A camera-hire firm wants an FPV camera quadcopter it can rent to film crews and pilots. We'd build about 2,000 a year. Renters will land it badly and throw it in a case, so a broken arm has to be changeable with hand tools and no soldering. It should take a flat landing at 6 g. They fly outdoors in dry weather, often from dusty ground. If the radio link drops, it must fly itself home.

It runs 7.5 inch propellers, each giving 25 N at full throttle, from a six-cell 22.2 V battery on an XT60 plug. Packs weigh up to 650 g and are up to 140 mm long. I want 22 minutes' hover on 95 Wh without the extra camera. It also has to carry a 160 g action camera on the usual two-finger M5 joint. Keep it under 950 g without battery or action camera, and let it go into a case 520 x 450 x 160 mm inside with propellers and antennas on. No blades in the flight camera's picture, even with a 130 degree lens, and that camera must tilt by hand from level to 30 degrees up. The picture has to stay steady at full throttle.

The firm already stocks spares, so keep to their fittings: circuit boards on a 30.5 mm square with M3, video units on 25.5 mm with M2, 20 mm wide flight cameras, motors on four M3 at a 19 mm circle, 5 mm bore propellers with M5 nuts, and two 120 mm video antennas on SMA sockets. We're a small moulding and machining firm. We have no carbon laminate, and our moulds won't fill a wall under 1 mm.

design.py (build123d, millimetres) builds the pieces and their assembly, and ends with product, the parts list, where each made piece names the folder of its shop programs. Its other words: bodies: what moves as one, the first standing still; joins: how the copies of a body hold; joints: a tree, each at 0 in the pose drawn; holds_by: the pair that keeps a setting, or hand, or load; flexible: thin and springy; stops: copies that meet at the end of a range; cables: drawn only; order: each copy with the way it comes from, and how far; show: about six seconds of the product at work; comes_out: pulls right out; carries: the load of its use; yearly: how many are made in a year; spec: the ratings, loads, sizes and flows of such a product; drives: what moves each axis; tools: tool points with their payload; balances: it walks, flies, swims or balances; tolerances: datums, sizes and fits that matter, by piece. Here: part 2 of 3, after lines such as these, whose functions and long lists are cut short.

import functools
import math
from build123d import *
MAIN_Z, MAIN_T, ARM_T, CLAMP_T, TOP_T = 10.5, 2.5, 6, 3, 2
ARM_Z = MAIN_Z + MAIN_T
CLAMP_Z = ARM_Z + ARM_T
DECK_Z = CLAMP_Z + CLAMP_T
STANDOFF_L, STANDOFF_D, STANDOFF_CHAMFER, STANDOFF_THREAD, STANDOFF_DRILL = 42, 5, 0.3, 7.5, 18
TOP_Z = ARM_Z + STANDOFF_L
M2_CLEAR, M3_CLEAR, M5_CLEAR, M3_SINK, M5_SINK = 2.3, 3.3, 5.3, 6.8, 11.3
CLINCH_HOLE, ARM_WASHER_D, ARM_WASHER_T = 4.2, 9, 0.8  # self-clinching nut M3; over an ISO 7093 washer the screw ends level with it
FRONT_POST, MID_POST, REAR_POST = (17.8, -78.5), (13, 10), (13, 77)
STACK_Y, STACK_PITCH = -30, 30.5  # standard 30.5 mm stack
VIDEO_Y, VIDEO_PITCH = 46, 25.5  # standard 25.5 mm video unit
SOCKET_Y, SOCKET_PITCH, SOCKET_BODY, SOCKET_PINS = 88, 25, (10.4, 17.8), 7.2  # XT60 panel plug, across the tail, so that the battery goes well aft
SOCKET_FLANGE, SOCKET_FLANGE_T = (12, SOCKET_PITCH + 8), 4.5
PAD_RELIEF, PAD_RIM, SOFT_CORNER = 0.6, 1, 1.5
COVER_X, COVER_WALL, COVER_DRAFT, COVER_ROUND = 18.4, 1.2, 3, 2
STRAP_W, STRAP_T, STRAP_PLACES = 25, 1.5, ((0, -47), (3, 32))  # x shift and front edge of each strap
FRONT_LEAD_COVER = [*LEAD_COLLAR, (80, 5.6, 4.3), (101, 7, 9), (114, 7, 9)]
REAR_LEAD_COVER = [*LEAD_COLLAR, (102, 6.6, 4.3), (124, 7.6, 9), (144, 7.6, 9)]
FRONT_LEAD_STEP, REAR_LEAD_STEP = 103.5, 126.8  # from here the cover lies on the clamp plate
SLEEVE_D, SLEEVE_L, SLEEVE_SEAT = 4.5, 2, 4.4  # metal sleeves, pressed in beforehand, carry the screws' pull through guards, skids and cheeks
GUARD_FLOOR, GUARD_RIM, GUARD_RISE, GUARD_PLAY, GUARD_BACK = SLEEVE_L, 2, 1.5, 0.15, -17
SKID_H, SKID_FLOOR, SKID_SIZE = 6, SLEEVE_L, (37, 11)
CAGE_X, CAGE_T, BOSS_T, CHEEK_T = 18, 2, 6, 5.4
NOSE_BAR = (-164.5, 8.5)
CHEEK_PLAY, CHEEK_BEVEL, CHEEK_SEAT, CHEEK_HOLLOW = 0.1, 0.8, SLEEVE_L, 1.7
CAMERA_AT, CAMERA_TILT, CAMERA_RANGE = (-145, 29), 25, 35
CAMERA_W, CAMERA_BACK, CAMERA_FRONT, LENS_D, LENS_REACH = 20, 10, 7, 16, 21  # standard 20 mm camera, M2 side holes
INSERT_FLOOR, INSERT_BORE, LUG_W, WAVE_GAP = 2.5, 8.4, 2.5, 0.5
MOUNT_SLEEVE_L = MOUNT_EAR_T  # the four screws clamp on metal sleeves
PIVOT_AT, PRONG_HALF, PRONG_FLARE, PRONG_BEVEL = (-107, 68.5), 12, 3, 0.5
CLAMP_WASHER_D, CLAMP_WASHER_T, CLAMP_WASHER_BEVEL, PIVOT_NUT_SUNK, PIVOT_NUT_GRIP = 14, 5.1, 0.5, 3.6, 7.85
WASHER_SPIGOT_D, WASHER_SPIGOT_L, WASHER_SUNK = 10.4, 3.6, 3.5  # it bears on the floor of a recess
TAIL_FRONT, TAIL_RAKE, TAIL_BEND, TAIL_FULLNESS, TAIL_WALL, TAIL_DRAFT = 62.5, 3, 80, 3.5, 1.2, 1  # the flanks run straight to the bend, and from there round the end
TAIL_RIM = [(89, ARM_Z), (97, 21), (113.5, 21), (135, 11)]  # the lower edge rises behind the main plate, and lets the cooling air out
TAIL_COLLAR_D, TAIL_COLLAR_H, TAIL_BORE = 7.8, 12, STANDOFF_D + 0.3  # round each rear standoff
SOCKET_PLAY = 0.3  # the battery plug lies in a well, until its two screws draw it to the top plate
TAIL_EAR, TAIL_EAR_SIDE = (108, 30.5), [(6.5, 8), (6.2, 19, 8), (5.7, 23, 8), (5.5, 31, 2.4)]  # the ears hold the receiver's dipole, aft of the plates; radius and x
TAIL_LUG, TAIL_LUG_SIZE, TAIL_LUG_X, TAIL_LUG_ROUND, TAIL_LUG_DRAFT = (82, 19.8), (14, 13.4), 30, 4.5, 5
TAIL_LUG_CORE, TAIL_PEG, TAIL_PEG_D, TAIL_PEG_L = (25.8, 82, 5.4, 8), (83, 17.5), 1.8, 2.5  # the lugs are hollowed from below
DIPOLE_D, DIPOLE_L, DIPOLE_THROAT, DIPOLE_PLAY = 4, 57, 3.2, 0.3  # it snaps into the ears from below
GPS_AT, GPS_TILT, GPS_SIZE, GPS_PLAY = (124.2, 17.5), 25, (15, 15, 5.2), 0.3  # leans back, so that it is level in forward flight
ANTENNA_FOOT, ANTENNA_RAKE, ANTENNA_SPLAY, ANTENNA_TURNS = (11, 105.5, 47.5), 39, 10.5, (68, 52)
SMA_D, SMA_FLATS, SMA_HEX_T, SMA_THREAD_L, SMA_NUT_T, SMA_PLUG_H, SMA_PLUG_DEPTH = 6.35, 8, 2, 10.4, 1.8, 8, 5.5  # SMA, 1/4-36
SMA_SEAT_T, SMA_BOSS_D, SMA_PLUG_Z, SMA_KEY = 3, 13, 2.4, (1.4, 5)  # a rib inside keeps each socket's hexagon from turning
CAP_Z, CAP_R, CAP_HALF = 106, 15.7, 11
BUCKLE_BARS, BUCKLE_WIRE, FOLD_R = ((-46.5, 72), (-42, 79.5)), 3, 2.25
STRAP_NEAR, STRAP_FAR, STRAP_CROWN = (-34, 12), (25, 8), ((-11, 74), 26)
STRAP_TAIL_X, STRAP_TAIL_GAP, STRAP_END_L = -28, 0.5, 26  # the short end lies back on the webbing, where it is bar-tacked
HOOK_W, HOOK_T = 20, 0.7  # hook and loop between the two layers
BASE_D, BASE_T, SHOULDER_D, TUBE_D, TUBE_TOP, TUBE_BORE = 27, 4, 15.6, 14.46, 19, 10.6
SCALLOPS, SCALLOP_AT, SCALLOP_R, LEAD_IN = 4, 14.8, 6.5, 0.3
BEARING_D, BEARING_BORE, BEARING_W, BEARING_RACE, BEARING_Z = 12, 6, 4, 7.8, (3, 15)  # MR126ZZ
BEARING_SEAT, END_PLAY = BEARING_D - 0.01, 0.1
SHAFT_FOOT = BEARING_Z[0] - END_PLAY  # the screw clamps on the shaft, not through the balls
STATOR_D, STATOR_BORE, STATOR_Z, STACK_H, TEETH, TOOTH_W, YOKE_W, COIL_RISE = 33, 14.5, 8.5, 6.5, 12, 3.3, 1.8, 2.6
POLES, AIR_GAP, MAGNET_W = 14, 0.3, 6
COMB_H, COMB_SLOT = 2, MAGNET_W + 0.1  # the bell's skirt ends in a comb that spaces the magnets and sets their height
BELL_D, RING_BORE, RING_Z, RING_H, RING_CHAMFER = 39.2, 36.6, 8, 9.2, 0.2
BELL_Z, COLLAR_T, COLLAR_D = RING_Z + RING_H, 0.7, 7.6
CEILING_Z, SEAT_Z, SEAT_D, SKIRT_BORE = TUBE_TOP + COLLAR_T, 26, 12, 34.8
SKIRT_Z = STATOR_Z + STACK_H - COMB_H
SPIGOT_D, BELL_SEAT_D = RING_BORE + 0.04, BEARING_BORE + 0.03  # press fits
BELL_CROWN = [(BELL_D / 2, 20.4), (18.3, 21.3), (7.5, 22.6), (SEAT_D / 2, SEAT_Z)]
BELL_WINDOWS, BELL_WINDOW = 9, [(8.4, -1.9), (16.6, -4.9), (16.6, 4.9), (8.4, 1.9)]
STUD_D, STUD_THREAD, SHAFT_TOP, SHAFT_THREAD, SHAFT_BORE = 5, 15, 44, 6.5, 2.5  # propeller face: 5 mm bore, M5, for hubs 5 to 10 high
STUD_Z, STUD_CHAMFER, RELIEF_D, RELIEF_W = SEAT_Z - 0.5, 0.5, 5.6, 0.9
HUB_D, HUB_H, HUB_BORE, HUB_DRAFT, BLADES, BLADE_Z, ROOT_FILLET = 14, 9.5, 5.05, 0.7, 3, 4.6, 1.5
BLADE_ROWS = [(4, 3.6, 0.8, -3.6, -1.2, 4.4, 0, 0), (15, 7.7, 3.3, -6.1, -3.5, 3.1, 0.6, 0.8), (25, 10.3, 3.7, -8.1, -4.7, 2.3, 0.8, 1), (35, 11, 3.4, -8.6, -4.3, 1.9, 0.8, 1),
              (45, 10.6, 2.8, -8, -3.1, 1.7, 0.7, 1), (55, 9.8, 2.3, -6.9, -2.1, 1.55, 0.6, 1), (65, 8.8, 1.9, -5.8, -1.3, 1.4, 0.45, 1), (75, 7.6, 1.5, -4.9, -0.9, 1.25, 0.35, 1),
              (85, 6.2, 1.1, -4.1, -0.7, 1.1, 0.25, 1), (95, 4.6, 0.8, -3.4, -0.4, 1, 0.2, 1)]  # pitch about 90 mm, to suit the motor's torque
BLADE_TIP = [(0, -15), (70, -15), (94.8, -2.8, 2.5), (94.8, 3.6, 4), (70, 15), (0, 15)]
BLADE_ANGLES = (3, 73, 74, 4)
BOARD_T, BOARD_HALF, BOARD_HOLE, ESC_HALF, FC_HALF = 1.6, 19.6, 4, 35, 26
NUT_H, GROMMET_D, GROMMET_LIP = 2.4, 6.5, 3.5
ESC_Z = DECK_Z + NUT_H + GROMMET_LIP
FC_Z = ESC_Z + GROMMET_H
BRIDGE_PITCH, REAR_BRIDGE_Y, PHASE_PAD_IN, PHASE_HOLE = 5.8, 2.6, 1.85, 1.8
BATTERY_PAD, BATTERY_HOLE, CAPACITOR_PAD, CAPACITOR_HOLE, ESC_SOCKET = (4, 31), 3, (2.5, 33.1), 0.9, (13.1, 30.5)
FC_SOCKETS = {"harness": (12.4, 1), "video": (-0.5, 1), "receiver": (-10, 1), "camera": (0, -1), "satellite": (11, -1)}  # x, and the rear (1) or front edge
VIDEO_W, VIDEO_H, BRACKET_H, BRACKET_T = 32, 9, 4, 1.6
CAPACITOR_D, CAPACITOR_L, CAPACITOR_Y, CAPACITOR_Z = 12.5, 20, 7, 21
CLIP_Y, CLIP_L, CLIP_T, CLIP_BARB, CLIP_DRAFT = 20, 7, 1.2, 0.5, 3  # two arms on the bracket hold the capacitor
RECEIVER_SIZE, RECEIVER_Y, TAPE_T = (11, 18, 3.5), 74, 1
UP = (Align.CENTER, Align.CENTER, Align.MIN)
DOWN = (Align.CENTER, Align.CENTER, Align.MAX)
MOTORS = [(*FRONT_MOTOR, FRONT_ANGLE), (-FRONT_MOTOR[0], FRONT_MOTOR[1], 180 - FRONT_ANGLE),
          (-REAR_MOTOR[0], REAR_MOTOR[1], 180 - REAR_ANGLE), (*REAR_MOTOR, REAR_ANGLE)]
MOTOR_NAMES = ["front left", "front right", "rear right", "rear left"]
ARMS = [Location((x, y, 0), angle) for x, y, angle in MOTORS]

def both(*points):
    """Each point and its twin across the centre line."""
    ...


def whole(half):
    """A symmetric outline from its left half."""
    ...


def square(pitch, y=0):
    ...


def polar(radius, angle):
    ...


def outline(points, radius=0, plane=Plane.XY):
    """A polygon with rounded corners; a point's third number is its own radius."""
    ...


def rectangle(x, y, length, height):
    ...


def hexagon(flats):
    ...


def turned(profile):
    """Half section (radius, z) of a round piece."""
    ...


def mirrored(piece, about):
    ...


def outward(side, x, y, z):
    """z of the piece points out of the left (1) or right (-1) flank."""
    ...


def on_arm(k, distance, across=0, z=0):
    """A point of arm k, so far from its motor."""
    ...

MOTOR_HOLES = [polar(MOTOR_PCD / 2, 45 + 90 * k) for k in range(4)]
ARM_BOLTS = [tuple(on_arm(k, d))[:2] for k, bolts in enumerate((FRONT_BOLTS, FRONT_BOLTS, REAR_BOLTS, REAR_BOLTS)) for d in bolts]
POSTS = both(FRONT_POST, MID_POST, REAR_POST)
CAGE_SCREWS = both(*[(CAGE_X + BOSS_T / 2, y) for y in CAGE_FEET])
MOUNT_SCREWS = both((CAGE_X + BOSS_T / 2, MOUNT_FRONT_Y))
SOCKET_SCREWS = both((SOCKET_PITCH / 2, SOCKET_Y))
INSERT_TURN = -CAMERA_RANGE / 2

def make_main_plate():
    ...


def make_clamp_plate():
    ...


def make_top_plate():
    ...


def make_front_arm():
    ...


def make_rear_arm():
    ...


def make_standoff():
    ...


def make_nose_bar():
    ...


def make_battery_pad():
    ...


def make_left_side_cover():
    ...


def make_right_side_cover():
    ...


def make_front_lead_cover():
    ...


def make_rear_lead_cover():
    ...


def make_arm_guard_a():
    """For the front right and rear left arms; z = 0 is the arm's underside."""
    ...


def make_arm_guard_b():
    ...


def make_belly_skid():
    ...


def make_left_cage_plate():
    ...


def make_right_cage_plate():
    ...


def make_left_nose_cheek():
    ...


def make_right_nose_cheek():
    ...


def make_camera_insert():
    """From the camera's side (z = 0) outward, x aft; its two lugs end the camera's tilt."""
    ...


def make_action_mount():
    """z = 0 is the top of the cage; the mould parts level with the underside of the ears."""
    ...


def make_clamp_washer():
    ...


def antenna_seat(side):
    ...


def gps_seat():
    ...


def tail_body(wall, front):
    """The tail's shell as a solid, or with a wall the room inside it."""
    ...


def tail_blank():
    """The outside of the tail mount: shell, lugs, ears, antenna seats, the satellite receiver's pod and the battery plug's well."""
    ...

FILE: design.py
@functools.cache
def tail_room():
    """All that is open from below: the inside, less the deck, collars and antenna seats, with the hollows of lugs and ears."""
    inside, (y, z), (post_x, post_y) = tail_body(TAIL_WALL, TAIL_FRONT - 2), TAIL_EAR, REAR_POST
    well_z, well_l = TOP_Z - SOCKET_FLANGE_T - TAIL_WALL, SOCKET_FLANGE[0] + 2 * (SOCKET_PLAY + TAIL_WALL)
    seat = Plane(antenna_seat(1)).offset(-SMA_SEAT_T)
    with BuildPart() as backing:
        extrude(outline(rectangle(seat.origin.X + SMA_BOSS_D / 2, seat.origin.Y, 2 * SMA_BOSS_D, 2 * SMA_BOSS_D), 2, Plane.XY.offset(z)), TOP_Z - z, taper=-TAIL_DRAFT)
        split(bisect_by=seat, keep=Keep.TOP)
        extrude(outline(rectangle(-(SMA_FLATS + SMA_KEY[0]) / 2 - 0.2, 0, *SMA_KEY), plane=seat), SMA_HEX_T, dir=(0, 0, -1))
    throat = [(y + across, height) for across, height in whole([(DIPOLE_D / 2 + 1, ARM_Z), (DIPOLE_THROAT / 2, z - DIPOLE_D / 2), (DIPOLE_THROAT / 2, z)])]
    with BuildPart() as room:
        add(inside)
        extrude(outline(rectangle(0, SOCKET_Y, 60, well_l), plane=Plane.XY.offset(well_z)), 20, taper=-TAIL_DRAFT, mode=Mode.SUBTRACT)
        extrude(outline(rectangle(0, SOCKET_Y + 30, 60, 60), plane=Plane.XY.offset(TOP_Z - 2 * TAIL_WALL)), 20, mode=Mode.SUBTRACT)
        add([backing.part, backing.part.mirror(Plane.YZ)], mode=Mode.SUBTRACT)
        for side in (1, -1):
            collar = rectangle(side * (post_x + TAIL_COLLAR_D / 2), post_y, 2 * TAIL_COLLAR_D, TAIL_COLLAR_D)
            extrude(outline(collar, 3.5, Plane.XY.offset(TOP_Z - TAIL_COLLAR_H)), 2 * TAIL_COLLAR_H, taper=-TAIL_DRAFT, mode=Mode.SUBTRACT)
            extrude(outline(rectangle(side * TAIL_LUG_CORE[0], *TAIL_LUG_CORE[1:]), 1.5, Plane.XY.offset(ARM_Z - 1)), TAIL_LUG[1] + 3 - ARM_Z + 1, taper=3)
        with Locations(*[(*at, TOP_Z - TAIL_COLLAR_H) for at in both(REAR_POST)]):
            Cylinder(TAIL_BORE / 2, TAIL_COLLAR_H + 1, align=UP)
            Cone(TAIL_BORE / 2 + 0.5, TAIL_BORE / 2, 0.8, align=UP)
        with Locations(outward(1, 0, y, z)):
            Cylinder(DIPOLE_D / 2, DIPOLE_L + 2 * DIPOLE_PLAY)
        extrude(outline(throat, plane=Plane.YZ), DIPOLE_L / 2 + DIPOLE_PLAY, both=True)
        extrude(outline(rectangle(0, TAIL_RIM[2][0] + 1.5, 7, 7), plane=Plane.XY.offset(ARM_Z)), GPS_AT[1] + 7 - ARM_Z, taper=3)  # for the satellite receiver's plug and leads
    return room.part


def make_tail_mount():
    blank, room = tail_blank(), tail_room()
    with BuildPart() as tail:
        add(blank)
        add(room, mode=Mode.SUBTRACT)
    return tail.part


def clip_wedge():
    """Drafts the ends of the capacitor's clip."""
    lean = CAPACITOR_D * math.tan(math.radians(CLIP_DRAFT))
    with BuildPart() as wedge:
        extrude(outline([(CLIP_Y + y, z) for y, z in whole([(CLIP_L / 2, 0), (CLIP_L / 2 - lean, CAPACITOR_D)])], plane=Plane.YZ), CAPACITOR_D, both=True)
    return wedge.part


def clip_room():
    """Between the clip's arms, up to their barbs: the mould's core comes through the floor here."""
    radius, middle, wedge = CAPACITOR_D / 2 + 0.05, CAPACITOR_Z - ARM_Z, clip_wedge()
    lip = radius - CLIP_BARB
    top = middle + math.sqrt(radius ** 2 - lip ** 2)
    with BuildPart() as room:
        with BuildSketch(Plane.XZ.offset(-CLIP_Y)):
            with BuildLine():
                Polyline((-radius, middle), (-radius - 0.1, 0), (radius + 0.1, 0), (radius, middle))
                RadiusArc((radius, middle), (lip, top), -radius)
                Line((lip, top), (-lip, top))
                RadiusArc((-lip, top), (-radius, middle), -radius)
            make_face()
        extrude(amount=CLIP_L, both=True)
        add(wedge, mode=Mode.INTERSECT)
    return room.part


def make_video_bracket():
    """Carries the video unit on four posts and clips the capacitor; z = 0 is the main plate."""
    room, wedge, radius, middle = clip_room(), clip_wedge(), CAPACITOR_D / 2 + 0.05, CAPACITOR_Z - ARM_Z
    top, outer = room.bounding_box().max.Z, radius + CLIP_T
    with BuildPart() as clip:
        arms = [(outer + 0.3, 0), (outer, top + 1.6), (radius + 0.3, top + 1.6), (radius - CLIP_BARB, top + 0.3), (radius - CLIP_BARB, top), (radius - CLIP_BARB, BRACKET_T)]
        extrude(outline([(-outer - 0.3, 0), *arms, *[(-x, z) for x, z in reversed(arms[1:])]], plane=Plane.XZ.offset(-CLIP_Y)), CLIP_L, both=True)
        add(wedge, mode=Mode.INTERSECT)
    front = CLIP_Y - CLIP_L
    with BuildPart() as bracket:
        extrude(outline(rectangle(0, VIDEO_Y, VIDEO_W, VIDEO_W), 3.2), BRACKET_T)
        extrude(outline(rectangle(0, (front + VIDEO_Y) / 2, 2 * outer + 2, VIDEO_Y - front), 2), BRACKET_T)
        extrude(outline(rectangle(0, VIDEO_Y, VIDEO_W - 8, VIDEO_W - 8), 5), BRACKET_T, mode=Mode.SUBTRACT)
        with Locations(*square(VIDEO_PITCH, VIDEO_Y)):
            Cone(3, 2.9, BRACKET_H, align=UP)
            Hole(M2_CLEAR / 2 + 0.05)
        add(clip.part)
        add(room, mode=Mode.SUBTRACT)
    return bracket.part


def make_receiver_tape():
    with BuildPart() as tape:
        extrude(outline(rectangle(0, 0, *RECEIVER_SIZE[:2]), SOFT_CORNER), TAPE_T)
    return tape.part


# ================================================================ straps
def tangent(a, first, b, second):
    """The straight from one round to the next; a round is anticlockwise if its radius is positive."""
    span = Vector(b) - Vector(a)
    left = span.normalized().rotate(Axis.Z, 90 - math.degrees(math.asin((second - first) / span.length)))
    return Vector(a) - left * first, Vector(b) - left * second


def strap_path():
    """The webbing's middle line: its straights as (start, end), and the rounds between them as (centre, radius)."""
    low, (crown, crown_r), back = TOP_Z - STRAP_T / 2, STRAP_CROWN, STRAP_T + STRAP_TAIL_GAP
    near, far = (((x, low + r), r) for x, r in (STRAP_NEAR, STRAP_FAR))
    rounds = [(near[0], back - near[1]), (BUCKLE_BARS[0], FOLD_R), near, far, (crown, crown_r), (BUCKLE_BARS[1], -FOLD_R), (crown, -crown_r - STRAP_T - 2 * HOOK_T)]
    start, end = tangent(*far, crown, crown_r)
    leaving = Vector(crown) + (end - Vector(crown)).normalized() * -rounds[-1][1]
    straights = [(Vector(STRAP_TAIL_X, low + back), Vector(near[0][0], low + back)), *[tangent(*a, *b) for a, b in zip(rounds, rounds[1:])],
                 (leaving, leaving + (start - end).normalized() * STRAP_END_L)]
    return straights, [(Vector(centre), radius) for centre, radius in rounds]


def band(straights, right, thickness, width):
    """A strip along the straights, from so far to their right; it is centred on the webbing's width."""
    faces = [[[p + (b - a).normalized().rotate(Axis.Z, -90) * offset for p in (a, b)] for a, b in straights] for offset in (right, right + thickness)]
    with BuildPart() as strip:
        with BuildSketch(Plane.XZ.offset(-STRAP_W / 2)):
            with BuildLine():
                for face in faces:
                    for (a, b), following in zip(face, [*face[1:], None]):
                        Line(a, b)
                        if following:
                            TangentArc(b, following[0], tangent=b - a)
                Line(faces[0][0][0], faces[1][0][0])
                Line(faces[0][-1][1], faces[1][-1][1])
            make_face()
        extrude(amount=width / 2, both=True)
    return strip.part


def make_battery_strap():
    return band(strap_path()[0], -STRAP_T / 2, STRAP_T, STRAP_W)


def make_loop_tape():
    """From under the top plate to just past the crown, so that the hooks find it on the slimmest battery too."""
    under, rising, (start, end) = strap_path()[0][3:6]
    return band([under, rising, (start, start + (end - start).normalized())], STRAP_T / 2, HOOK_T, HOOK_W)


def make_hook_tape():
    (start, end), free_end = strap_path()[0][6:8]
    return band([(end - (end - start).normalized(), end), free_end], STRAP_T / 2, HOOK_T, HOOK_W)


def make_buckle():
    span = math.dist(*BUCKLE_BARS)
    with BuildPart() as buckle:
        with BuildSketch(Plane.XZ):
            with Locations((span / 2, 0)):
                Circle(BUCKLE_WIRE / 2)
        sweep(path=outline(rectangle(0, 0, span, STRAP_W + 2 * BUCKLE_WIRE), 2.5).wire())
    return buckle.part


# ================================================================ motor and propeller
def make_motor_base():
    low, high = BEARING_Z[0] + BEARING_W, BEARING_Z[1]
    seat, flange, tube = BEARING_SEAT / 2, BASE_D / 2, TUBE_D / 2
    with BuildPart() as base:
        revolve(turned([(seat + LEAD_IN, 0), (flange - LEAD_IN, 0), (flange, LEAD_IN), (flange, BASE_T), (SHOULDER_D / 2, BASE_T), (SHOULDER_D / 2, STATOR_Z),
                        (tube, STATOR_Z), (tube, TUBE_TOP - LEAD_IN), (tube - LEAD_IN, TUBE_TOP), (seat + LEAD_IN, TUBE_TOP), (seat, TUBE_TOP - LEAD_IN), (seat, high),
                        (TUBE_BORE / 2, high), (TUBE_BORE / 2, low), (seat, low), (seat, LEAD_IN)]), Axis.Z)
        with BuildSketch():
            with PolarLocations(SCALLOP_AT, SCALLOPS):
                Circle(SCALLOP_R)  # air comes in and the leads go out here
        extrude(amount=BASE_T, mode=Mode.SUBTRACT)
        with Locations(*MOTOR_HOLES):
            Cylinder(1.5, BASE_T, align=UP, mode=Mode.SUBTRACT)
    return base.part


def bell_window():
    return outline(BELL_WINDOW, 1.4)


def make_motor_bell():
    bore, spigot, skirt = BEARING_BORE / 2, SPIGOT_D / 2, SKIRT_Z
    with BuildPart() as bell:
        revolve(turned([(bore, CEILING_Z + LEAD_IN), (bore + LEAD_IN, CEILING_Z), (SKIRT_BORE / 2, CEILING_Z), (SKIRT_BORE / 2, skirt), (spigot - LEAD_IN, skirt),
                        (spigot, skirt + LEAD_IN), (spigot, BELL_Z), (BELL_D / 2, BELL_Z), *BELL_CROWN, (bore, SEAT_Z)]), Axis.Z)
        for k in range(BELL_WINDOWS):
            extrude(Rot(0, 0, 360 * k / BELL_WINDOWS) * bell_window(), SEAT_Z, mode=Mode.SUBTRACT)
        with BuildSketch(Plane.XY.offset(skirt)):
            with PolarLocations(spigot, POLES):
                Rectangle(4, COMB_SLOT)
        extrude(amount=COMB_H, mode=Mode.SUBTRACT)
    return bell.part


def make_flux_ring():
    with BuildPart() as ring:
        with Locations((0, 0, RING_Z)):
            Cylinder(BELL_D / 2, RING_H, align=UP)
            Hole(RING_BORE / 2)
        chamfer(ring.edges().filter_by(GeomType.CIRCLE), RING_CHAMFER)
    return ring.part


def make_motor_shaft():
    journal, seat, relief, stud = BEARING_BORE / 2, BELL_SEAT_D / 2, RELIEF_D / 2, STUD_D / 2
    foot = SHAFT_FOOT
    with BuildPart() as shaft:
        revolve(turned([(0, foot), (journal - LEAD_IN, foot), (journal, foot + LEAD_IN), (journal, TUBE_TOP - RELIEF_W), (relief, TUBE_TOP - RELIEF_W), (relief, TUBE_TOP),
                        (COLLAR_D / 2, TUBE_TOP), (COLLAR_D / 2, CEILING_Z), (relief, CEILING_Z), (relief, CEILING_Z + RELIEF_W), (seat, CEILING_Z + RELIEF_W),
                        (seat, STUD_Z - LEAD_IN), (seat - LEAD_IN, STUD_Z), (stud, STUD_Z), (stud, SHAFT_TOP - STUD_CHAMFER), (stud - STUD_CHAMFER, SHAFT_TOP), (0, SHAFT_TOP)]), Axis.Z)
        with Locations((0, 0, foot)):
            Hole(SHAFT_BORE / 2)
            Cylinder(1.5, SHAFT_THREAD, align=UP, mode=Mode.SUBTRACT)
    return shaft.part


def make_stator_core():
    with BuildPart() as core:
        with BuildSketch(Plane.XY.offset(STATOR_Z)):
            Circle(STATOR_D / 2)
            Circle(STATOR_D / 2 - 1, mode=Mode.SUBTRACT)
            with PolarLocations(STATOR_D / 2, TEETH, 180 / TEETH):
                Rectangle(4, 1.6, mode=Mode.SUBTRACT)
            Circle(STATOR_BORE / 2 + YOKE_W)
            with PolarLocations(STATOR_D / 2 - 4.5, TEETH):
                Rectangle(8, TOOTH_W)
            Circle(STATOR_BORE / 2, mode=Mode.SUBTRACT)
        extrude(amount=STACK_H)
    return core.part


def make_stator_winding():
    middle, inner, outer = STATOR_Z + STACK_H / 2, 9.3, 14.9
    with BuildPart() as coil:
        loft([outline(rectangle(0, middle, width, STACK_H + 2 * COIL_RISE), 1.9, Plane.YZ.offset(r)) for r, width in ((inner, 4.6), (outer, 7.3))])
        with Locations((STATOR_D / 4, 0, middle)):
            Box(STATOR_D, TOOTH_W, STACK_H, mode=Mode.SUBTRACT)
    with BuildPart() as winding:
        with PolarLocations(0, TEETH):
            add(coil.part)
        with Locations((0, 0, STATOR_Z - COIL_RISE + 0.4)):
            Cylinder(inner + 1.2, 1.2, align=UP)  # the wires that cross from coil to coil
            Cylinder(inner - 0.4, 1.2, align=UP, mode=Mode.SUBTRACT)
    return winding.part


def make_magnet():
    with BuildPart() as magnet:
        with BuildSketch(Plane.XY.offset(STATOR_Z)):
            Circle(RING_BORE / 2 - 0.02)
            Circle(STATOR_D / 2 + AIR_GAP, mode=Mode.SUBTRACT)
            Rectangle(RING_BORE, MAGNET_W, align=(Align.MIN, Align.CENTER), mode=Mode.INTERSECT)
        extrude(amount=STACK_H)
    return magnet.part


def ring(inner, outer, height):
    with BuildPart() as piece:
        Cylinder(outer / 2, height, align=UP)
        Hole(inner / 2)
    return piece.part


def blade_point(row, s, side):
    """A point of the blade's back (side 1), middle (0) or face (-1), at s from the leading to the trailing edge."""
    r, lead_y, lead_z, trail_y, trail_z, thick, camber, taper = row
    fullness = math.sqrt(s * (1 - s)) * (2 + taper * (0.7 - 1.8 * s)) if side else 0
    slant = math.hypot(1, (trail_z - lead_z) / (trail_y - lead_y))
    z = BLADE_Z + lead_z + (trail_z - lead_z) * s + camber * 4 * s * (1 - s) + side * slant * thick * fullness / 2
    return Vector(r, lead_y + (trail_y - lead_y) * s, z)


def blade_section(row):
    """One smooth curve: a round nose, the thickest at a third of the chord, and a tail of about 0.3."""
    turns = [math.radians(90 + 30 * k) for k in range(12)]
    points = [blade_point(row, (1 - math.cos(turn)) / 2, math.copysign(1, math.sin(turn))) for turn in turns]
    return Face(Wire([Edge.make_spline(points, periodic=True, parameters=list(range(len(turns) + 1)))]))


@functools.cache
def make_anticlockwise_propeller():
    lean = HUB_H * math.tan(math.radians(HUB_DRAFT))
    with BuildPart() as blade:
        loft([blade_section(row) for row in BLADE_ROWS])
        extrude(outline(BLADE_TIP), 2 * HUB_H, both=True, mode=Mode.INTERSECT)
    with BuildPart() as propeller:
        Cone(HUB_D / 2, HUB_D / 2 - lean, HUB_H, align=UP, rotation=(0, 0, 180 / BLADES))
        with PolarLocations(0, BLADES):
            add(blade.part)
        hub = propeller.faces().filter_by(GeomType.CONE)[0]
        fillet([edge for root in hub.inner_wires() for edge in root.edges()], ROOT_FILLET)
        Cone(HUB_BORE / 2 + lean, HUB_BORE / 2, HUB_H, align=UP, mode=Mode.SUBTRACT)
        with Locations((0, 0, HUB_H)):
            with PolarLocations(4.8, BLADES, 180 / BLADES):
                Cone(0.8, 0.9, 6, align=DOWN, mode=Mode.SUBTRACT)  # cores out the hub between the roots
    return propeller.part


def make_clockwise_propeller():
    return mirrored(make_anticlockwise_propeller(), Plane.XZ)


# ================================================================ boards
def board_edge(half):
    return rectangle(0, 0, 2 * BOARD_HALF, 2 * half)


def phase_pad(k, n):
    """Wire pad n of motor k on the speed controller: x, y and the heading from the edge inward."""
    side = math.copysign(1, MOTORS[k][0])
    if k < 2:
        return side * (2.5 - n) * BRIDGE_PITCH, PHASE_PAD_IN - ESC_HALF, 90
    return side * (BOARD_HALF - PHASE_PAD_IN), REAR_BRIDGE_Y + (1 - n) * BRIDGE_PITCH, 90 + 90 * side


def board(half):
    with BuildPart() as bare:
        extrude(outline(board_edge(half), 2), BOARD_T)
        with Locations(*square(STACK_PITCH)):
            Hole(BOARD_HOLE / 2)
    return bare.part


def make_speed_controller():
    bare = board(ESC_HALF)
    with BuildPart() as controller:
        add(bare)
        with Locations(*[phase_pad(k, n)[:2] for k in range(4) for n in range(3)]):
            Hole(PHASE_HOLE / 2)
        with Locations(*both(BATTERY_PAD)):
            Hole(BATTERY_HOLE / 2)
        with Locations(*both(CAPACITOR_PAD)):
            Hole(CAPACITOR_HOLE / 2)
    return controller.part


def make_flight_controller():
    return board(FC_HALF)


# ================================================================ bought parts
def screw(d, length, head, key, depth):
    """head: the half section above the shank; key: the socket across flats."""
    top = max(z for _, z in head)
    with BuildPart() as piece:
        revolve(turned([(0, -length), (0.4 * d, -length), (d / 2, 0.1 * d - length), *head, (0, top)]), Axis.Z)
        with BuildSketch(Plane.XY.offset(top)):
            RegularPolygon(key / 2, 6, major_radius=False)
        extrude(amount=-depth, mode=Mode.SUBTRACT)
    return piece.part


def button_screw(length):
    return screw(3, length, [(1.5, 0), (2.85, 0), (2.85, 0.3), (2.45, 0.9), (1.9, 1.35), (1.25, 1.65)], 2, 1.1)


def cap_screw(length):
    return screw(2, length, [(1, 0), (1.9, 0), (1.9, 1.8), (1.75, 2)], 1.5, 1.1)


def countersunk_screw(d, length, key):
    return screw(d, length, [(d / 2, -0.62 * d), (1.12 * d, 0)], key, 0.37 * d)


def nut(d, flats, height, collar=0, flange=0):
    with BuildPart() as piece:
        with BuildSketch():
            RegularPolygon(flats / 2, 6, major_radius=False)
        extrude(amount=height)
        if collar:
            Cylinder(0.47 * flats, collar, align=UP)
        if flange:
            revolve(turned([(0, 0), (flange / 2, 0), (flange / 2, 1), (flats / 2, 1.9), (0, 1.9)]), Axis.Z)
        Hole(d / 2)
    return piece.part


def make_press_nut():
    with BuildPart() as piece:
        revolve(turned([(1.5, -0.9), (CLINCH_HOLE / 2, -0.9), (CLINCH_HOLE / 2, 0), (3.15, 0), (3.15, 1.5), (1.5, 1.5)]), Axis.Z)
    return piece.part


def screw_sleeve(length):
    with BuildPart() as sleeve:
        Cylinder(SLEEVE_D / 2, length, align=UP)
        chamfer(sleeve.edges().filter_by(GeomType.CIRCLE), 0.15)
        Hole(1.6)
    return sleeve.part


def make_grommet():
    lip, neck = GROMMET_D / 2, BOARD_HOLE / 2
    with BuildPart() as grommet:
        revolve(turned([(1.5, -GROMMET_LIP), (lip, -GROMMET_LIP), (lip, 0), (neck, 0), (neck, BOARD_T), (lip, BOARD_T), (lip, BOARD_T + GROMMET_LIP), (1.5, BOARD_T + GROMMET_LIP)]), Axis.Z)
    return grommet.part


def make_flight_camera():
    """Looks along -y from its pivot."""
    with BuildPart() as camera:
        extrude(outline(rectangle(0, 0, CAMERA_W, CAMERA_W), 1.2, Plane.XZ.offset(-CAMERA_BACK)), CAMERA_BACK + CAMERA_FRONT - 2)
        extrude(camera.faces().sort_by(Axis.Y)[0], 2, taper=25)
        lens = LENS_D / 2
        revolve(outline([(0, -CAMERA_FRONT), (lens - 0.5, -CAMERA_FRONT), (lens - 0.5, -10), (6, -10), (6, -13), (lens, -14), (lens, 0.6 - LENS_REACH), (lens - 0.6, -LENS_REACH),
                         (lens - 1.8, -LENS_REACH), (lens - 2.4, 1.2 - LENS_REACH), (0, 1.2 - LENS_REACH)]), Axis.Y)
        with Locations(*[Location((side * CAMERA_W / 2, 0, 0), (0, side * 90, 0)) for side in (1, -1)]):
            Cylinder(1, 4, align=DOWN, mode=Mode.SUBTRACT)
    return camera.part


def make_camera_lens():
    with BuildPart() as lens:
        with BuildSketch():
            with BuildLine():
                Polyline((0, 0.1 - LENS_REACH), (0, 1.2 - LENS_REACH), (5, 1.2 - LENS_REACH))
                RadiusArc((5, 1.2 - LENS_REACH), (0, 0.1 - LENS_REACH), 12)
            make_face()
        revolve(axis=Axis.Y)
    return lens.part


def make_video_unit():
    with BuildPart() as unit:
        extrude(outline(rectangle(0, 0, VIDEO_W, VIDEO_W), 3), VIDEO_H)
        with Locations((0, 0, VIDEO_H)):
            with GridLocations(3, 1, 7, 1):
                Box(1.6, VIDEO_W, 2.5, align=DOWN, mode=Mode.SUBTRACT)  # cooling fins
        with Locations(*square(VIDEO_PITCH)):
            Cylinder(1, 4.5, align=UP, mode=Mode.SUBTRACT)
    return unit.part


def make_receiver():
    with BuildPart() as unit:
        Box(*RECEIVER_SIZE, align=UP)
        fillet(unit.edges().filter_by(Axis.Y), 1)
    return unit.part


def make_gps():
    with BuildPart() as unit:
        extrude(outline(rectangle(0, 0, *GPS_SIZE[:2]), 1), GPS_SIZE[2])
        chamfer(unit.edges().group_by(Axis.Z)[-1], 0.4)
    return unit.part


def make_dipole():
    with BuildPart() as dipole:
        Cylinder(DIPOLE_D / 2, DIPOLE_L)
        fillet(dipole.edges().filter_by(GeomType.CIRCLE), 1)
    return dipole.part


def make_capacitor():
    with BuildPart() as can:
        Cylinder(CAPACITOR_D / 2, CAPACITOR_L, align=UP)
        fillet(can.edges().filter_by(GeomType.CIRCLE), 0.6)
    return can.part


def make_battery_plug():
    """XT60 panel plug: its flange lies under z = 0."""
    with BuildPart() as plug:
        extrude(outline(rectangle(0, 0, *SOCKET_FLANGE), 4), -SOCKET_FLANGE_T)
        extrude(outline(rectangle(0, 0, *SOCKET_BODY), 1.2, Plane.XY.offset(-7)), 15)
        mouth = [(4.1, -7.8), (4.1, 5.3), (1.6, 7.8)]  # the cut corners key it
        extrude(outline(whole(mouth), plane=Plane.XY.offset(0.5)), 8, mode=Mode.SUBTRACT)
        with Locations(*[(0, side * SOCKET_PINS / 2, -10) for side in (1, -1)]):
            Cylinder(1.9, 17, align=UP)
        with Locations(*[(0, side * SOCKET_PITCH / 2) for side in (1, -1)]):
            Hole(1.5)
    return plug.part


def make_sma_socket():
    """z = 0 is the face that its hexagon bears on."""
    with BuildPart() as socket:
        extrude(outline(hexagon(SMA_FLATS)), -SMA_HEX_T)
        Cylinder(SMA_D / 2, SMA_THREAD_L, align=UP)
        Cylinder(1.6, 5, align=DOWN)
    return socket.part


def make_antenna_plug():
    with BuildPart() as plug:
        extrude(outline(hexagon(SMA_FLATS)), SMA_PLUG_H)
        Cylinder(SMA_D / 2, SMA_PLUG_DEPTH, align=UP, mode=Mode.SUBTRACT)
    return plug.part


def make_antenna():
    corner, foot = CAP_R / math.sqrt(2), SMA_PLUG_Z + SMA_PLUG_H
    cap = [*[(*polar(CAP_R, 90 * k), CAP_Z) for k in range(4)], *[(*polar(corner, 45 + 90 * k), CAP_Z + side * CAP_HALF) for k in range(4) for side in (1, -1)],
           *[(*polar(3.6, 45 + 90 * k), CAP_Z - CAP_HALF - 5) for k in range(4)]]
    with BuildPart() as antenna:
        revolve(turned([(0, foot), (4.4, foot), (4.4, 18), (3.6, 24), (3.4, 36), (2.4, 39), (2.2, CAP_Z - CAP_HALF), (0, CAP_Z - CAP_HALF)]), Axis.Z)
        ConvexPolyhedron(cap)
    return antenna.part


# ================================================================ places
def from_below(x, y, z):
    return Location((x, y, z), (180, 0, 0))


def flank(x):
    """Pieces drawn in (y, z) stand here."""
    return Plane.YZ.offset(x).location


STATORS = [Pos(0, 0, CLAMP_Z) * place for place in ARMS]
ROTORS = [Location((x, y, CLAMP_Z), angle) for (x, y, _), angle in zip(MOTORS, BLADE_ANGLES)]
CAMERA = Location((0, *CAMERA_AT), (-CAMERA_TILT, 0, 0))
TURNED_OVER = from_below(0, 0, CLAMP_Z)
BUCKLE = Pos((BUCKLE_BARS[0][0] + BUCKLE_BARS[1][0]) / 2, STRAP_W / 2, (BUCKLE_BARS[0][1] + BUCKLE_BARS[1][1]) / 2) * Rot(
    0, -math.degrees(math.atan2(BUCKLE_BARS[1][1] - BUCKLE_BARS[0][1], BUCKLE_BARS[1][0] - BUCKLE_BARS[0][0])), 0)
CLAMP_FACE = PRONG_HALF - WASHER_SUNK + CLAMP_WASHER_T
M3_SUNK = M3_SINK / 2 - 1.12 * 3
MOUNT_SEATS = [*[(x, y, TOP_Z) for x, y in MOUNT_SCREWS], *[(x, y, TOP_Z + TOP_T) for x, y in both(FRONT_POST)]]

if __name__ == "__main__":
    front_arm, rear_arm, standoff, skid, insert = make_front_arm(), make_rear_arm(), make_standoff(), make_belly_skid(), make_camera_insert()
    front_cover, rear_cover, guard_a, guard_b = make_front_lead_cover(), make_rear_lead_cover(), make_arm_guard_a(), make_arm_guard_b()
    base, bell, flux_ring, shaft, core, winding, magnet = make_motor_base(), make_motor_bell(), make_flux_ring(), make_motor_shaft(), make_stator_core(), make_stator_winding(), make_magnet()
    outer_ring, inner_ring, washer = ring(BEARING_RACE + 0.2, BEARING_D, BEARING_W), ring(BEARING_BORE, BEARING_RACE, BEARING_W), ring(3.2, 7, 0.5)
    anticlockwise_propeller, clockwise_propeller, propeller_nut = make_anticlockwise_propeller(), make_clockwise_propeller(), nut(5, 8, 5, 7.1, 11.8)
    strap, buckle, grommet, press_nut, sma_socket, antenna_plug, antenna = make_battery_strap(), make_buckle(), make_grommet(), make_press_nut(), make_sma_socket(), make_antenna_plug(), make_antenna()
    arm_washer, sleeve, sma_nut, hook_tape, loop_tape = ring(3.2, ARM_WASHER_D, ARM_WASHER_T), screw_sleeve(SLEEVE_L), nut(SMA_D, SMA_FLATS, SMA_NUT_T), make_hook_tape(), make_loop_tape()
    mount_sleeve = screw_sleeve(MOUNT_SLEEVE_L)
    m3 = {length: button_screw(length) for length in (6, 8, 10, 12, 14)}

    m2, wave_washer = {length: cap_screw(length) for length in (6, 10)}, ring(2.2, 5, WAVE_GAP)
    stack_screw, stack_nut, lock_nut, stack = countersunk_screw(3, 30, 2), nut(3, 5.5, NUT_H), nut(3, 5.5, NUT_H, 4), square(STACK_PITCH, STACK_Y)
    assembly = Compound(children=[
        Pos(0, 0, MAIN_Z) * make_main_plate(),  # Main plate-1
        Pos(0, 0, CLAMP_Z) * make_clamp_plate(),  # Clamp plate-1
        Pos(0, 0, TOP_Z) * make_top_plate(),  # Top plate-1
        ARMS[0] * TURNED_OVER * front_arm,  # Front arm-1
        ARMS[1] * Pos(0, 0, ARM_Z) * front_arm,  # Front arm-2
        ARMS[2] * TURNED_OVER * rear_arm,  # Rear arm-1
        ARMS[3] * Pos(0, 0, ARM_Z) * rear_arm,  # Rear arm-2
        *[Pos(x, y, DECK_Z) * press_nut for x, y in ARM_BOLTS],  # Press nut
        *[from_below(x, y, MAIN_Z) * arm_washer for x, y in ARM_BOLTS],  # Arm washer
        *[from_below(x, y, MAIN_Z - ARM_WASHER_T) * m3[14] for x, y in ARM_BOLTS],  # Arm screw, thread lock
        *[Pos(x, y, ARM_Z) * standoff for x, y in POSTS],  # Standoff
        *[from_below(0, y, MAIN_Z) * skid for _, y in (MID_POST, REAR_POST)],  # Belly skid
        *[from_below(x, y, MAIN_Z - SKID_FLOOR) * m3[10] for x, y in POSTS[2:]],  # Skid screw, thread lock
        *[from_below(x, y, MAIN_Z) * m3[8] for x, y in (*POSTS[:2], *CAGE_SCREWS)],  # Frame screw, thread lock
        *[Pos(x, y, TOP_Z + TOP_T) * m3[8] for x, y in both(REAR_POST)],  # Frame screw, thread lock
        *[Pos(x, y, TOP_Z + TOP_T - M3_SUNK) * countersunk_screw(3, 8, 2) for x, y in both(MID_POST)],  # Deck screw, thread lock
        *[Pos(x, y, TOP_Z + TOP_T) * m3[8] for x, y in SOCKET_SCREWS],  # Plug screw, thread lock
        *[place * from_below(x, y, ARM_Z) * sleeve for place in ARMS for x, y in MOTOR_HOLES],  # Screw sleeve
        *[from_below(x, y, MAIN_Z) * sleeve for x, y in POSTS[2:]],  # Screw sleeve
        *[outward(side, CAGE_X + CAGE_T, *NOSE_BAR) * sleeve for side in (1, -1)],  # Screw sleeve
        *[ARMS[k] * Pos(0, 0, ARM_Z) * guard_a for k in (1, 3)],  # Arm guard A
        *[ARMS[k] * Pos(0, 0, ARM_Z) * guard_b for k in (0, 2)],  # Arm guard B
        *[place * front_cover for place in STATORS[:2]],  # Front lead cover
        *[place * rear_cover for place in STATORS[2:]],  # Rear lead cover
        *[place * from_below(x, y, ARM_Z - GUARD_FLOOR) * m3[12] for place in ARMS for x, y in MOTOR_HOLES],  # Motor screw, thread lock
        *[place * base for place in STATORS],  # Motor base
        *[place * core for place in STATORS],  # Motor stator
        *[place * winding for place in STATORS],  # Motor winding
        *[place * Pos(0, 0, z) * outer_ring for place in STATORS for z in BEARING_Z],  # Bearing outer ring
        *[place * Pos(0, 0, z) * inner_ring for place in ROTORS for z in BEARING_Z],  # Bearing inner ring
        *[place * shaft for place in ROTORS],  # Motor shaft
        *[place * bell for place in ROTORS],  # Motor bell
        *[place * flux_ring for place in ROTORS],  # Flux ring
        *[place * Rot(0, 0, 360 * k / POLES) * magnet for place in ROTORS for k in range(POLES)],  # Rotor magnet
        *[place * Pos(0, 0, SHAFT_FOOT - 0.5) * washer for place in ROTORS],  # Shaft washer
        *[place * from_below(0, 0, SHAFT_FOOT - 0.5) * m3[6] for place in ROTORS],  # Shaft screw, thread lock
        *[ROTORS[k] * Pos(0, 0, SEAT_Z) * anticlockwise_propeller for k in (0, 2)],  # Anticlockwise propeller
        *[ROTORS[k] * Pos(0, 0, SEAT_Z) * clockwise_propeller for k in (1, 3)],  # Clockwise propeller
        *[place * Pos(0, 0, SEAT_Z + HUB_H) * propeller_nut for place in ROTORS],  # Propeller lock nut
        *[from_below(x, y, CLAMP_Z + M3_SUNK) * stack_screw for x, y in stack],  # Stack screw, thread lock
        *[Location((x, y, DECK_Z), 30) * stack_nut for x, y in stack],  # Stack nut
        *[Pos(x, y, z) * grommet for z in (ESC_Z, FC_Z) for x, y in stack],  # Grommet
        Pos(0, STACK_Y, ESC_Z) * make_speed_controller(),  # Speed controller-1
        Pos(0, STACK_Y, FC_Z) * make_flight_controller(),  # Flight controller-1
        *[Location((x, y, FC_Z + BOARD_T + GROMMET_LIP), 30) * lock_nut for x, y in stack],  # Stack lock nut
        Pos(0, 0, ARM_Z) * make_video_bracket(),  # Video bracket-1
        Pos(0, VIDEO_Y, ARM_Z + BRACKET_H) * make_video_unit(),  # Video transmitter-1
        *[from_below(x, y, MAIN_Z) * m2[10] for x, y in square(VIDEO_PITCH, VIDEO_Y)],  # Video screw, thread lock
        Location((0, CAPACITOR_Y, CAPACITOR_Z), (-90, 0, 0)) * make_capacitor(),  # Capacitor-1
        Pos(0, RECEIVER_Y, ARM_Z) * make_receiver_tape(),  # Receiver tape-1
        Pos(0, RECEIVER_Y, ARM_Z + TAPE_T) * make_receiver(),  # Receiver-1
        make_tail_mount(),  # Tail mount-1
        outward(1, 0, *TAIL_EAR) * make_dipole(),  # Receiver antenna-1
        gps_seat() * make_gps(),  # Satellite receiver-1
        *[antenna_seat(side) * Pos(0, 0, -SMA_SEAT_T) * sma_socket for side in (1, -1)],  # SMA socket
        *[antenna_seat(side) * sma_nut for side in (1, -1)],  # SMA nut, thread lock
        *[antenna_seat(side) * Pos(0, 0, SMA_PLUG_Z) * antenna_plug for side in (1, -1)],  # Antenna plug
        *[antenna_seat(side) * Rot(0, 0, turn) * antenna for side, turn in zip((1, -1), ANTENNA_TURNS)],  # Video antenna
        Location((0, SOCKET_Y, TOP_Z), 90) * make_battery_plug(),  # Battery plug-1
        flank(COVER_X) * make_left_side_cover(),  # Left side cover-1
        flank(-COVER_X) * make_right_side_cover(),  # Right side cover-1
        flank(CAGE_X) * make_left_cage_plate(),  # Left cage plate-1
        flank(-CAGE_X) * make_right_cage_plate(),  # Right cage plate-1
        flank(CAGE_X) * make_left_nose_cheek(),  # Left nose cheek-1
        flank(-CAGE_X) * make_right_nose_cheek(),  # Right nose cheek-1
        outward(1, -CAGE_X, *NOSE_BAR) * make_nose_bar(),  # Nose bar-1
        *[flank(side * CAMERA_W / 2) * Location(CAMERA_AT, INSERT_TURN) * Rot(90 - side * 90, 0, 0) * insert for side in (1, -1)],  # Camera insert
        CAMERA * make_flight_camera(),  # Flight camera-1
        CAMERA * make_camera_lens(),  # Camera lens-1
        *[outward(side, CAMERA_W / 2 + INSERT_FLOOR, *CAMERA_AT) * wave_washer for side in (1, -1)],  # Wave washer
        *[outward(side, CAMERA_W / 2 + INSERT_FLOOR + WAVE_GAP, *CAMERA_AT) * m2[6] for side in (1, -1)],  # Camera screw, nylon patch
        Pos(0, 0, TOP_Z) * make_action_mount(),  # Action mount-1
        *[outward(side, CAGE_X + CAGE_T + CHEEK_SEAT, *NOSE_BAR) * m3[10] for side in (1, -1)],  # Nose screw, thread lock
        *[Pos(x, y, z) * mount_sleeve for x, y, z in MOUNT_SEATS],  # Mount sleeve
        *[Pos(x, y, z + MOUNT_SLEEVE_L) * m3[10] for x, y, z in MOUNT_SEATS],  # Nose screw, thread lock
        outward(-1, CLAMP_FACE, *PIVOT_AT) * make_clamp_washer(),  # Clamp washer-1
        outward(-1, CLAMP_FACE, *PIVOT_AT) * countersunk_screw(5, 30, 3),  # Pivot bolt-1
        flank(PRONG_HALF - PIVOT_NUT_SUNK) * Pos(*PIVOT_AT) * nut(5, 8, 4.7),  # Pivot nut-1
        Pos(0, 0, TOP_Z + TOP_T) * make_battery_pad(),  # Battery pad-1
        *[Pos(x, y, 0) * strap for x, y in STRAP_PLACES],  # Battery strap
        *[Pos(x, y, 0) * loop_tape for x, y in STRAP_PLACES],  # Loop tape
        *[Pos(x, y, 0) * hook_tape for x, y in STRAP_PLACES],  # Hook tape
        *[Pos(x, y, 0) * BUCKLE * buckle for x, y in STRAP_PLACES],  # Strap buckle
    ])

# ================================================================ product
def copies(name, count, first=1):
    return [f"{name}-{k}" for k in range(first, first + count)]


def made(name, material, finish, **more):
    return {name: {"folder": name.lower().replace(" ", "_"), "material": material, "finish": finish, **more}}


def thread(d, pitch, start, end, male=False):
    return {"male": male, "d": d, "pitch": pitch, "from": list(start), "to": list(end)}


def lead(d, finish, points, last="frame"):
    """A cable through these points, each with the mean of the directions from the one before and to the one after."""
    points = [Vector(p) for p in points]
    ways = [(points[min(k + 1, len(points) - 1)] - p).normalized() + (p - points[max(k - 1, 0)]).normalized() if 0 < k < len(points) - 1
            else points[min(k + 1, len(points) - 1)] - points[max(k - 1, 0)] for k, p in enumerate(points)]
    bodies = ["frame"] * (len(points) - 1) + [last]
    return {"d": d, "finish": finish, "through": [[body, list(p), list(way.normalized())] for body, p, way in zip(bodies, points, ways)]}


WIRE_D, POWER_WIRE_D = 2.1, 4.2  # 18 and 12 AWG in silicone


def phase_lead(k, n):
    """Lead n of motor k: out of the base, under the cover, over the clamp plate, and down on its pad on top of the speed controller."""
    side, front = math.copysign(1, MOTORS[k][0]), k < 2
    step, cover = (FRONT_LEAD_STEP, FRONT_LEAD_COVER) if front else (REAR_LEAD_STEP, REAR_LEAD_COVER)
    across, low, high, pad = side * (1 - n) * (WIRE_D + 0.1), CLAMP_Z + WIRE_D / 2 + 0.1, DECK_Z + 3.4, ESC_TOP + WIRE_D / 2
    run = [(12.5, CLAMP_Z + STATOR_Z - COIL_RISE), (15, low + 2.6), (21, low + 0.5), (31, low), (37, low), (step - 28, low), (step - 22, low), (step - 2, high - 0.9), (step + 6, high), (cover[-1][0], high)]
    x, y, _ = phase_pad(k, n)
    bend = (side * 4.5, -3.2 - 1.2 * n, pad - 0.6) if front else (side * 3.8, 3.5 + 1.6 * n, pad)
    end = [(x + bend[0], STACK_Y + y + bend[1], bend[2]), (x, STACK_Y + y, pad)]
    return lead(WIRE_D, "black rubber", [*[on_arm(k, d, across, z) for d, z in run], *end])


def battery_lead(side, finish):
    x = side * SOCKET_PINS / 2
    return lead(POWER_WIRE_D, finish, [(side * BATTERY_PAD[0], STACK_Y + BATTERY_PAD[1], ESC_TOP + POWER_WIRE_D / 2), (x, 20, 32), (x, 60, 32), (x, SOCKET_Y - 14, 32.3),
                                       (x, SOCKET_Y - 4.5, 36), (x, SOCKET_Y, TOP_Z - 10)])


def socket_mouth(name, free=0):
    """The middle of the wired ways, which begin at pin 1; so many at the other end stay free."""
    x, end = FC_SOCKETS[name]
    return x + end * free / 2, STACK_Y + end * (FC_HALF - 0.7), FC_TOP + 1.5


def loom(colours, points, last="frame"):
    """The wires of one plug, side by side at its 1 mm pitch."""
    shifts = [Vector(k - (len(colours) - 1) / 2, 0, 0) for k in range(len(colours))]
    return [lead(0.9, f"{colour} plastic", [Vector(p) + shift for p in points], last) for colour, shift in zip(colours, shifts)]


def coax(side):
    seat = antenna_seat(side)
    return lead(1.4, "black rubber", [(side * 7, VIDEO_Y + VIDEO_W / 2, 22), (side * 7, 77, 23.5), (side * 7.3, 88, 28), *[(seat * Pos(0, 0, z)).position for z in (-12, -SMA_SEAT_T - 5)]])


def rotor(k):
    propeller = f"{('Anticlockwise', 'Clockwise')[k % 2]} propeller-{k // 2 + 1}"
    return [*[f"{name}-{k + 1}" for name in ("Motor shaft", "Motor bell", "Flux ring", "Shaft washer", "Shaft screw, thread lock", "Propeller lock nut")],
            propeller, *copies("Bearing inner ring", 2, 2 * k + 1), *copies("Rotor magnet", POLES, POLES * k + 1)]


def motor_joins(k):
    base, shaft, bell, flux_ring = (f"{name}-{k + 1}" for name in ("Motor base", "Motor shaft", "Motor bell", "Flux ring"))
    return [[f"Motor stator-{k + 1}", base, "glue"], [shaft, bell, "press"],
            [flux_ring, bell, "press"],  # a light fit, which centres it; the magnets, bonded to the ring and into the comb, key and keep it
            *[[copy, base, "press"] for copy in copies("Bearing outer ring", 2, 2 * k + 1)],
            *[[copy, shaft, "press"] for copy in copies("Bearing inner ring", 2, 2 * k + 1)],  # a push fit by hand; the balls hold these rings endwise
            *[[copy, seat, "glue"] for copy in copies("Rotor magnet", POLES, POLES * k + 1) for seat in (flux_ring, bell)]]


ABOVE, BELOW, LEFT, RIGHT = [0, 0, 1], [0, 0, -1], [1, 0, 0], [-1, 0, 0]


def put(names, way=None, travel=20, **more):
    return {"put": [names] if isinstance(names, str) else names, **({"from": list(way), "travel": travel} if way else {}), **more}


def motor_steps(k):
    n, bearings = k + 1, [[f"Bearing {ring} ring-{2 * k + j}" for ring in ("outer", "inner")] for j in (1, 2)]
    # The finished rotor is spun and balanced in two planes to 0.06 g mm, with epoxy putty inside the skirt and between the magnets' lower ends; the putty isn't drawn
    return [{"group": f"rotor {n}", "steps": [put(f"Motor bell-{n}"), put(f"Flux ring-{n}", BELOW, 8), put(copies("Rotor magnet", POLES, POLES * k + 1), BELOW, 12), put(f"Motor shaft-{n}", BELOW, 45)]},
            {"group": f"motor {n}", "steps": [put(f"Motor base-{n}"), put(bearings[1], ABOVE, 8), put([f"Motor stator-{n}", f"Motor winding-{n}"], ABOVE, 16),
                                              put(f"@rotor {n}", ABOVE, 20),  # a tube through the empty lower seat backs the upper bearing's inner ring
                                              put(bearings[0], BELOW, 10),  # pushed on both rings at once, with the stud's end on the anvil
                                              put(f"Shaft washer-{n}", BELOW, 6), put(f"Shaft screw, thread lock-{n}", BELOW, 12)]}]


def antenna_steps(n, way):
    return [put(f"SMA socket-{n}", path=[list(way * -12), [0, 0, -40]]), put(f"SMA nut, thread lock-{n}", way, 10),
            put([f"Antenna plug-{n}", f"Video antenna-{n}"], way, 10)]


SLEEVES = {**{guard: copies("Screw sleeve", 4, 4 * k + 1) for k, guard in enumerate(("Arm guard B-1", "Arm guard A-1", "Arm guard B-2", "Arm guard A-2"))},
           "Belly skid-1": copies("Screw sleeve", 2, 17), "Belly skid-2": copies("Screw sleeve", 2, 19),
           "Left nose cheek-1": ["Screw sleeve-21"], "Right nose cheek-1": ["Screw sleeve-22"], "Action mount-1": copies("Mount sleeve", 4)}


def sleeved(copy, way):
    """The piece with its sleeves pressed in."""
    return {"group": f"sleeved {copy}", "steps": [put(copy), put(SLEEVES[copy], way, 8)]}


ANTENNA_WAYS = [(antenna_seat(side) * Pos(0, 0, 1)).position - antenna_seat(side).position for side in (1, -1)]
CARBON = "phenolic laminate"
BLACK, DARK, ANODISED = "#1c1c1e plastic", "#2e2e30 plastic", "black anodised"
BEARING, STATOR, CAMERA_UNIT, ANTENNA = "ball bearing MR126ZZ 6 x 12 x 4", "wound brushless motor stator 3306.5, 12 teeth, 1300 KV, 45 A", "digital HD FPV camera 20 mm, 1 W, with coaxial lead", "5.8 GHz circularly polarised antenna, 120 mm, SMA"
ESC_TOP, FC_TOP, RECEIVER_TOP = ESC_Z + BOARD_T, FC_Z + BOARD_T, ARM_Z + TAPE_T + RECEIVER_SIZE[2]

product = {
    "name": "FPV camera quadcopter drone, 7.5 inch",
    "yearly": 2000,
    "pieces": {
        **made("Main plate", CARBON, BLACK), **made("Clamp plate", CARBON, BLACK), **made("Top plate", CARBON, BLACK),
        **made("Front arm", CARBON, BLACK), **made("Rear arm", CARBON, BLACK),
        **made("Standoff", "aluminium 6061-T6", ANODISED, threads=[thread(3, 0.5, (0, 0, a), (0, 0, b)) for a, b in ((0, STANDOFF_THREAD), (STANDOFF_L, STANDOFF_L - STANDOFF_THREAD))]),
        **made("Nose bar", "aluminium 6061-T6", ANODISED),
        **made("Left cage plate", "aluminium 6061-T6", ANODISED), **made("Right cage plate", "aluminium 6061-T6", ANODISED),
        **made("Left nose cheek", "TPU", DARK), **made("Right nose cheek", "TPU", DARK),
        **made("Left side cover", "PC", BLACK), **made("Right side cover", "PC", BLACK),
        **made("Front lead cover", "PC", "#0e0e10 plastic"), **made("Rear lead cover", "PC", "#0e0e10 plastic"),
        **made("Arm guard A", "TPU", BLACK), **made("Arm guard B", "TPU", BLACK), **made("Belly skid", "TPU", BLACK),
        **made("Camera insert", "TPU", BLACK), **made("Action mount", "PA6", DARK), **made("Tail mount", "TPU", BLACK), **made("Video bracket", "PA6", BLACK),
        **made("Clamp washer", "aluminium 6061-T6", "aluminium"),
        **made("Battery pad", "rubber EPDM", "black rubber"), **made("Receiver tape", "foam", "#404040 plastic"), **made("Battery strap", "fabric", "#e0282d plastic", flexible=True),
        **made("Motor base", "aluminium 7075-T6", ANODISED), **made("Motor bell", "aluminium 7075-T6", ANODISED),
        **made("Flux ring", "mild steel S235", "black paint"), **made("Motor shaft", "stainless steel 420", "stainless steel"),
        **made("Speed controller", "FR4", "black"), **made("Flight controller", "FR4", "black"),
        "Motor stator": {"bought": STATOR, "material": "electrical steel", "finish": "dark grey paint", "grams": 20},
        "Motor winding": {"bought": STATOR, "material": "copper", "finish": "copper", "grams": 9},
        "Rotor magnet": {"bought": "arc magnet N52H, 6 x 1.5 x 6.5", "material": "neodymium", "finish": "nickel", "grams": 0.44},
        "Bearing outer ring": {"bought": BEARING, "material": "bearing steel", "finish": "steel", "grams": 1.2},
        "Bearing inner ring": {"bought": BEARING, "material": "bearing steel", "finish": "steel", "grams": 0.5},
        **{f"{hand} propeller": {"bought": f"three-blade propeller 7.5 x 3.5 inch, {hand.lower()}, 5 mm bore, balanced", "material": "PC", "finish": "#6c6c6e plastic", "grams": 8.1}
           for hand in ("Anticlockwise", "Clockwise")},
        "Propeller lock nut": {"bought": "flanged nylon-insert lock nut M5, DIN 6926, aluminium", "material": "aluminium", "finish": ANODISED, "grams": 0.8, "threads": [thread(5, 0.8, (0, 0, 0), (0, 0, 7.1))]},
        "Grommet": {"bought": "silicone stack grommet M3, for a 4 mm hole", "material": "silicone", "finish": "yellow plastic", "grams": 0.2},
        "Flight camera": {"bought": CAMERA_UNIT, "material": "ABS", "finish": "#141418 plastic", "grams": 8,
                          "threads": [thread(2, 0.4, (side * CAMERA_W / 2, 0, 0), (side * (CAMERA_W / 2 - 4), 0, 0)) for side in (1, -1)]},
        "Camera lens": {"bought": CAMERA_UNIT, "material": "glass", "finish": "#30343c plastic", "grams": 0.5},
        "Video transmitter": {"bought": "5.8 GHz digital HD video air unit, two radio chains, 9 V 8 W, 25.5 mm M2", "material": "aluminium", "finish": "grey anodised", "grams": 16,
                              "threads": [thread(2, 0.4, (x, y, 0), (x, y, 4.5)) for x, y in square(VIDEO_PITCH)]},
        "Receiver": {"bought": "2.4 GHz radio receiver, sleeved, 5 V 0.5 W", "material": "FR4", "finish": "#28502d plastic", "grams": 1},
        "Satellite receiver": {"bought": "GPS receiver module with patch antenna, 15 x 15, 5 V 0.2 W", "material": "FR4", "finish": BLACK, "grams": 2.7},
        "Receiver antenna": {"bought": "2.4 GHz dipole antenna", "material": "TPU", "finish": BLACK, "grams": 1.2},
        "Video antenna": {"bought": ANTENNA, "material": "PC", "finish": BLACK, "grams": 6},
        "Antenna plug": {"bought": ANTENNA, "material": "brass", "finish": "black paint", "grams": 2, "threads": [thread(SMA_D, 0.706, (0, 0, 0), (0, 0, SMA_PLUG_DEPTH))]},
        "SMA socket": {"bought": "SMA bulkhead socket, 1/4-36, on a coaxial lead", "material": "brass", "finish": "gold", "grams": 2.2, "threads": [thread(SMA_D, 0.706, (0, 0, 0), (0, 0, SMA_THREAD_L), True)]},
        "SMA nut, thread lock": {"bought": "SMA panel nut, 1/4-36, 8 across flats", "material": "brass", "finish": "gold", "grams": 0.35, "threads": [thread(SMA_D, 0.706, (0, 0, 0), (0, 0, SMA_NUT_T))]},
        "Battery plug": {"bought": "XT60 panel plug, 60 A, for a 6S battery", "material": "PA6", "finish": BLACK, "grams": 5,
                         "threads": [thread(3, 0.5, (0, side * SOCKET_PITCH / 2, 0), (0, side * SOCKET_PITCH / 2, -SOCKET_FLANGE_T)) for side in (1, -1)]},
        "Capacitor": {"bought": "electrolytic capacitor 1000 uF 35 V, low ESR, 12.5 x 20", "material": "aluminium", "finish": BLACK, "grams": 4},
        "Strap buckle": {"bought": "welded steel strap loop for 25 mm webbing", "material": "stainless steel", "finish": "stainless steel", "grams": 3.8},
        "Loop tape": {"bought": "sew-on loop tape, 20 mm", "material": "fabric", "finish": BLACK, "grams": 0.7, "flexible": True},
        "Hook tape": {"bought": "sew-on hook tape, 20 mm", "material": "fabric", "finish": BLACK, "grams": 0.4, "flexible": True},
        "Press nut": {"bought": "CLINCH M3"},
        "Arm washer": {"bought": "large or penny washer ISO7093 M3, 9 x 0.8, zinc steel", "material": "mild steel", "finish": "zinc steel", "grams": 0.35},
        "Screw sleeve": {"bought": "round spacer M3 x 2, bore 3.2, outside 4.5, aluminium", "material": "aluminium", "finish": ANODISED, "grams": 0.04},
        "Mount sleeve": {"bought": "round spacer M3 x 3, bore 3.2, outside 4.5, aluminium", "material": "aluminium", "finish": "aluminium", "grams": 0.06},
        "Plug screw, thread lock": {"bought": "ISO7380 M3x8", "finish": "blackened steel"},
        "Arm screw, thread lock": {"bought": "ISO7380 M3x14", "finish": "blackened steel"},
        "Motor screw, thread lock": {"bought": "ISO7380 M3x12", "finish": "blackened steel"},
        "Skid screw, thread lock": {"bought": "ISO7380 M3x10", "finish": "blackened steel"},
        "Nose screw, thread lock": {"bought": "ISO7380 M3x10", "finish": "stainless steel"},
        "Frame screw, thread lock": {"bought": "ISO7380 M3x8", "finish": "blackened steel"},
        "Deck screw, thread lock": {"bought": "ISO10642 M3x8", "finish": "blackened steel"},
        "Shaft screw, thread lock": {"bought": "ISO7380 M3x6"},
        "Shaft washer": {"bought": "ISO7089 M3"},
        "Stack screw, thread lock": {"bought": "ISO10642 M3x30", "finish": "blackened steel"},
        "Stack nut": {"bought": "ISO4032 M3"},
        "Stack lock nut": {"bought": "ISO10511 M3"},
        "Video screw, thread lock": {"bought": "ISO4762 M2x10", "finish": "blackened steel"},
        "Camera screw, nylon patch": {"bought": "ISO4762 M2x6", "finish": "blackened steel"},
        "Wave washer": {"bought": "light wave spring washer 2.2 x 5, 0.9 high when free, 60 N/mm", "material": "spring steel", "finish": "blackened steel", "grams": 0.02},
        "Pivot bolt": {"bought": "ISO10642 M5x30", "finish": "stainless steel"},
        "Pivot nut": {"bought": "ISO4032 M5", "finish": "stainless steel"},
    },
    "bodies": {"frame": ["Main plate-1"], **{f"{name} rotor": rotor(k) for k, name in enumerate(MOTOR_NAMES)},
               "camera": ["Flight camera-1", "Camera lens-1", *copies("Camera screw, nylon patch", 2)], "pivot bolt": ["Pivot bolt-1"]},
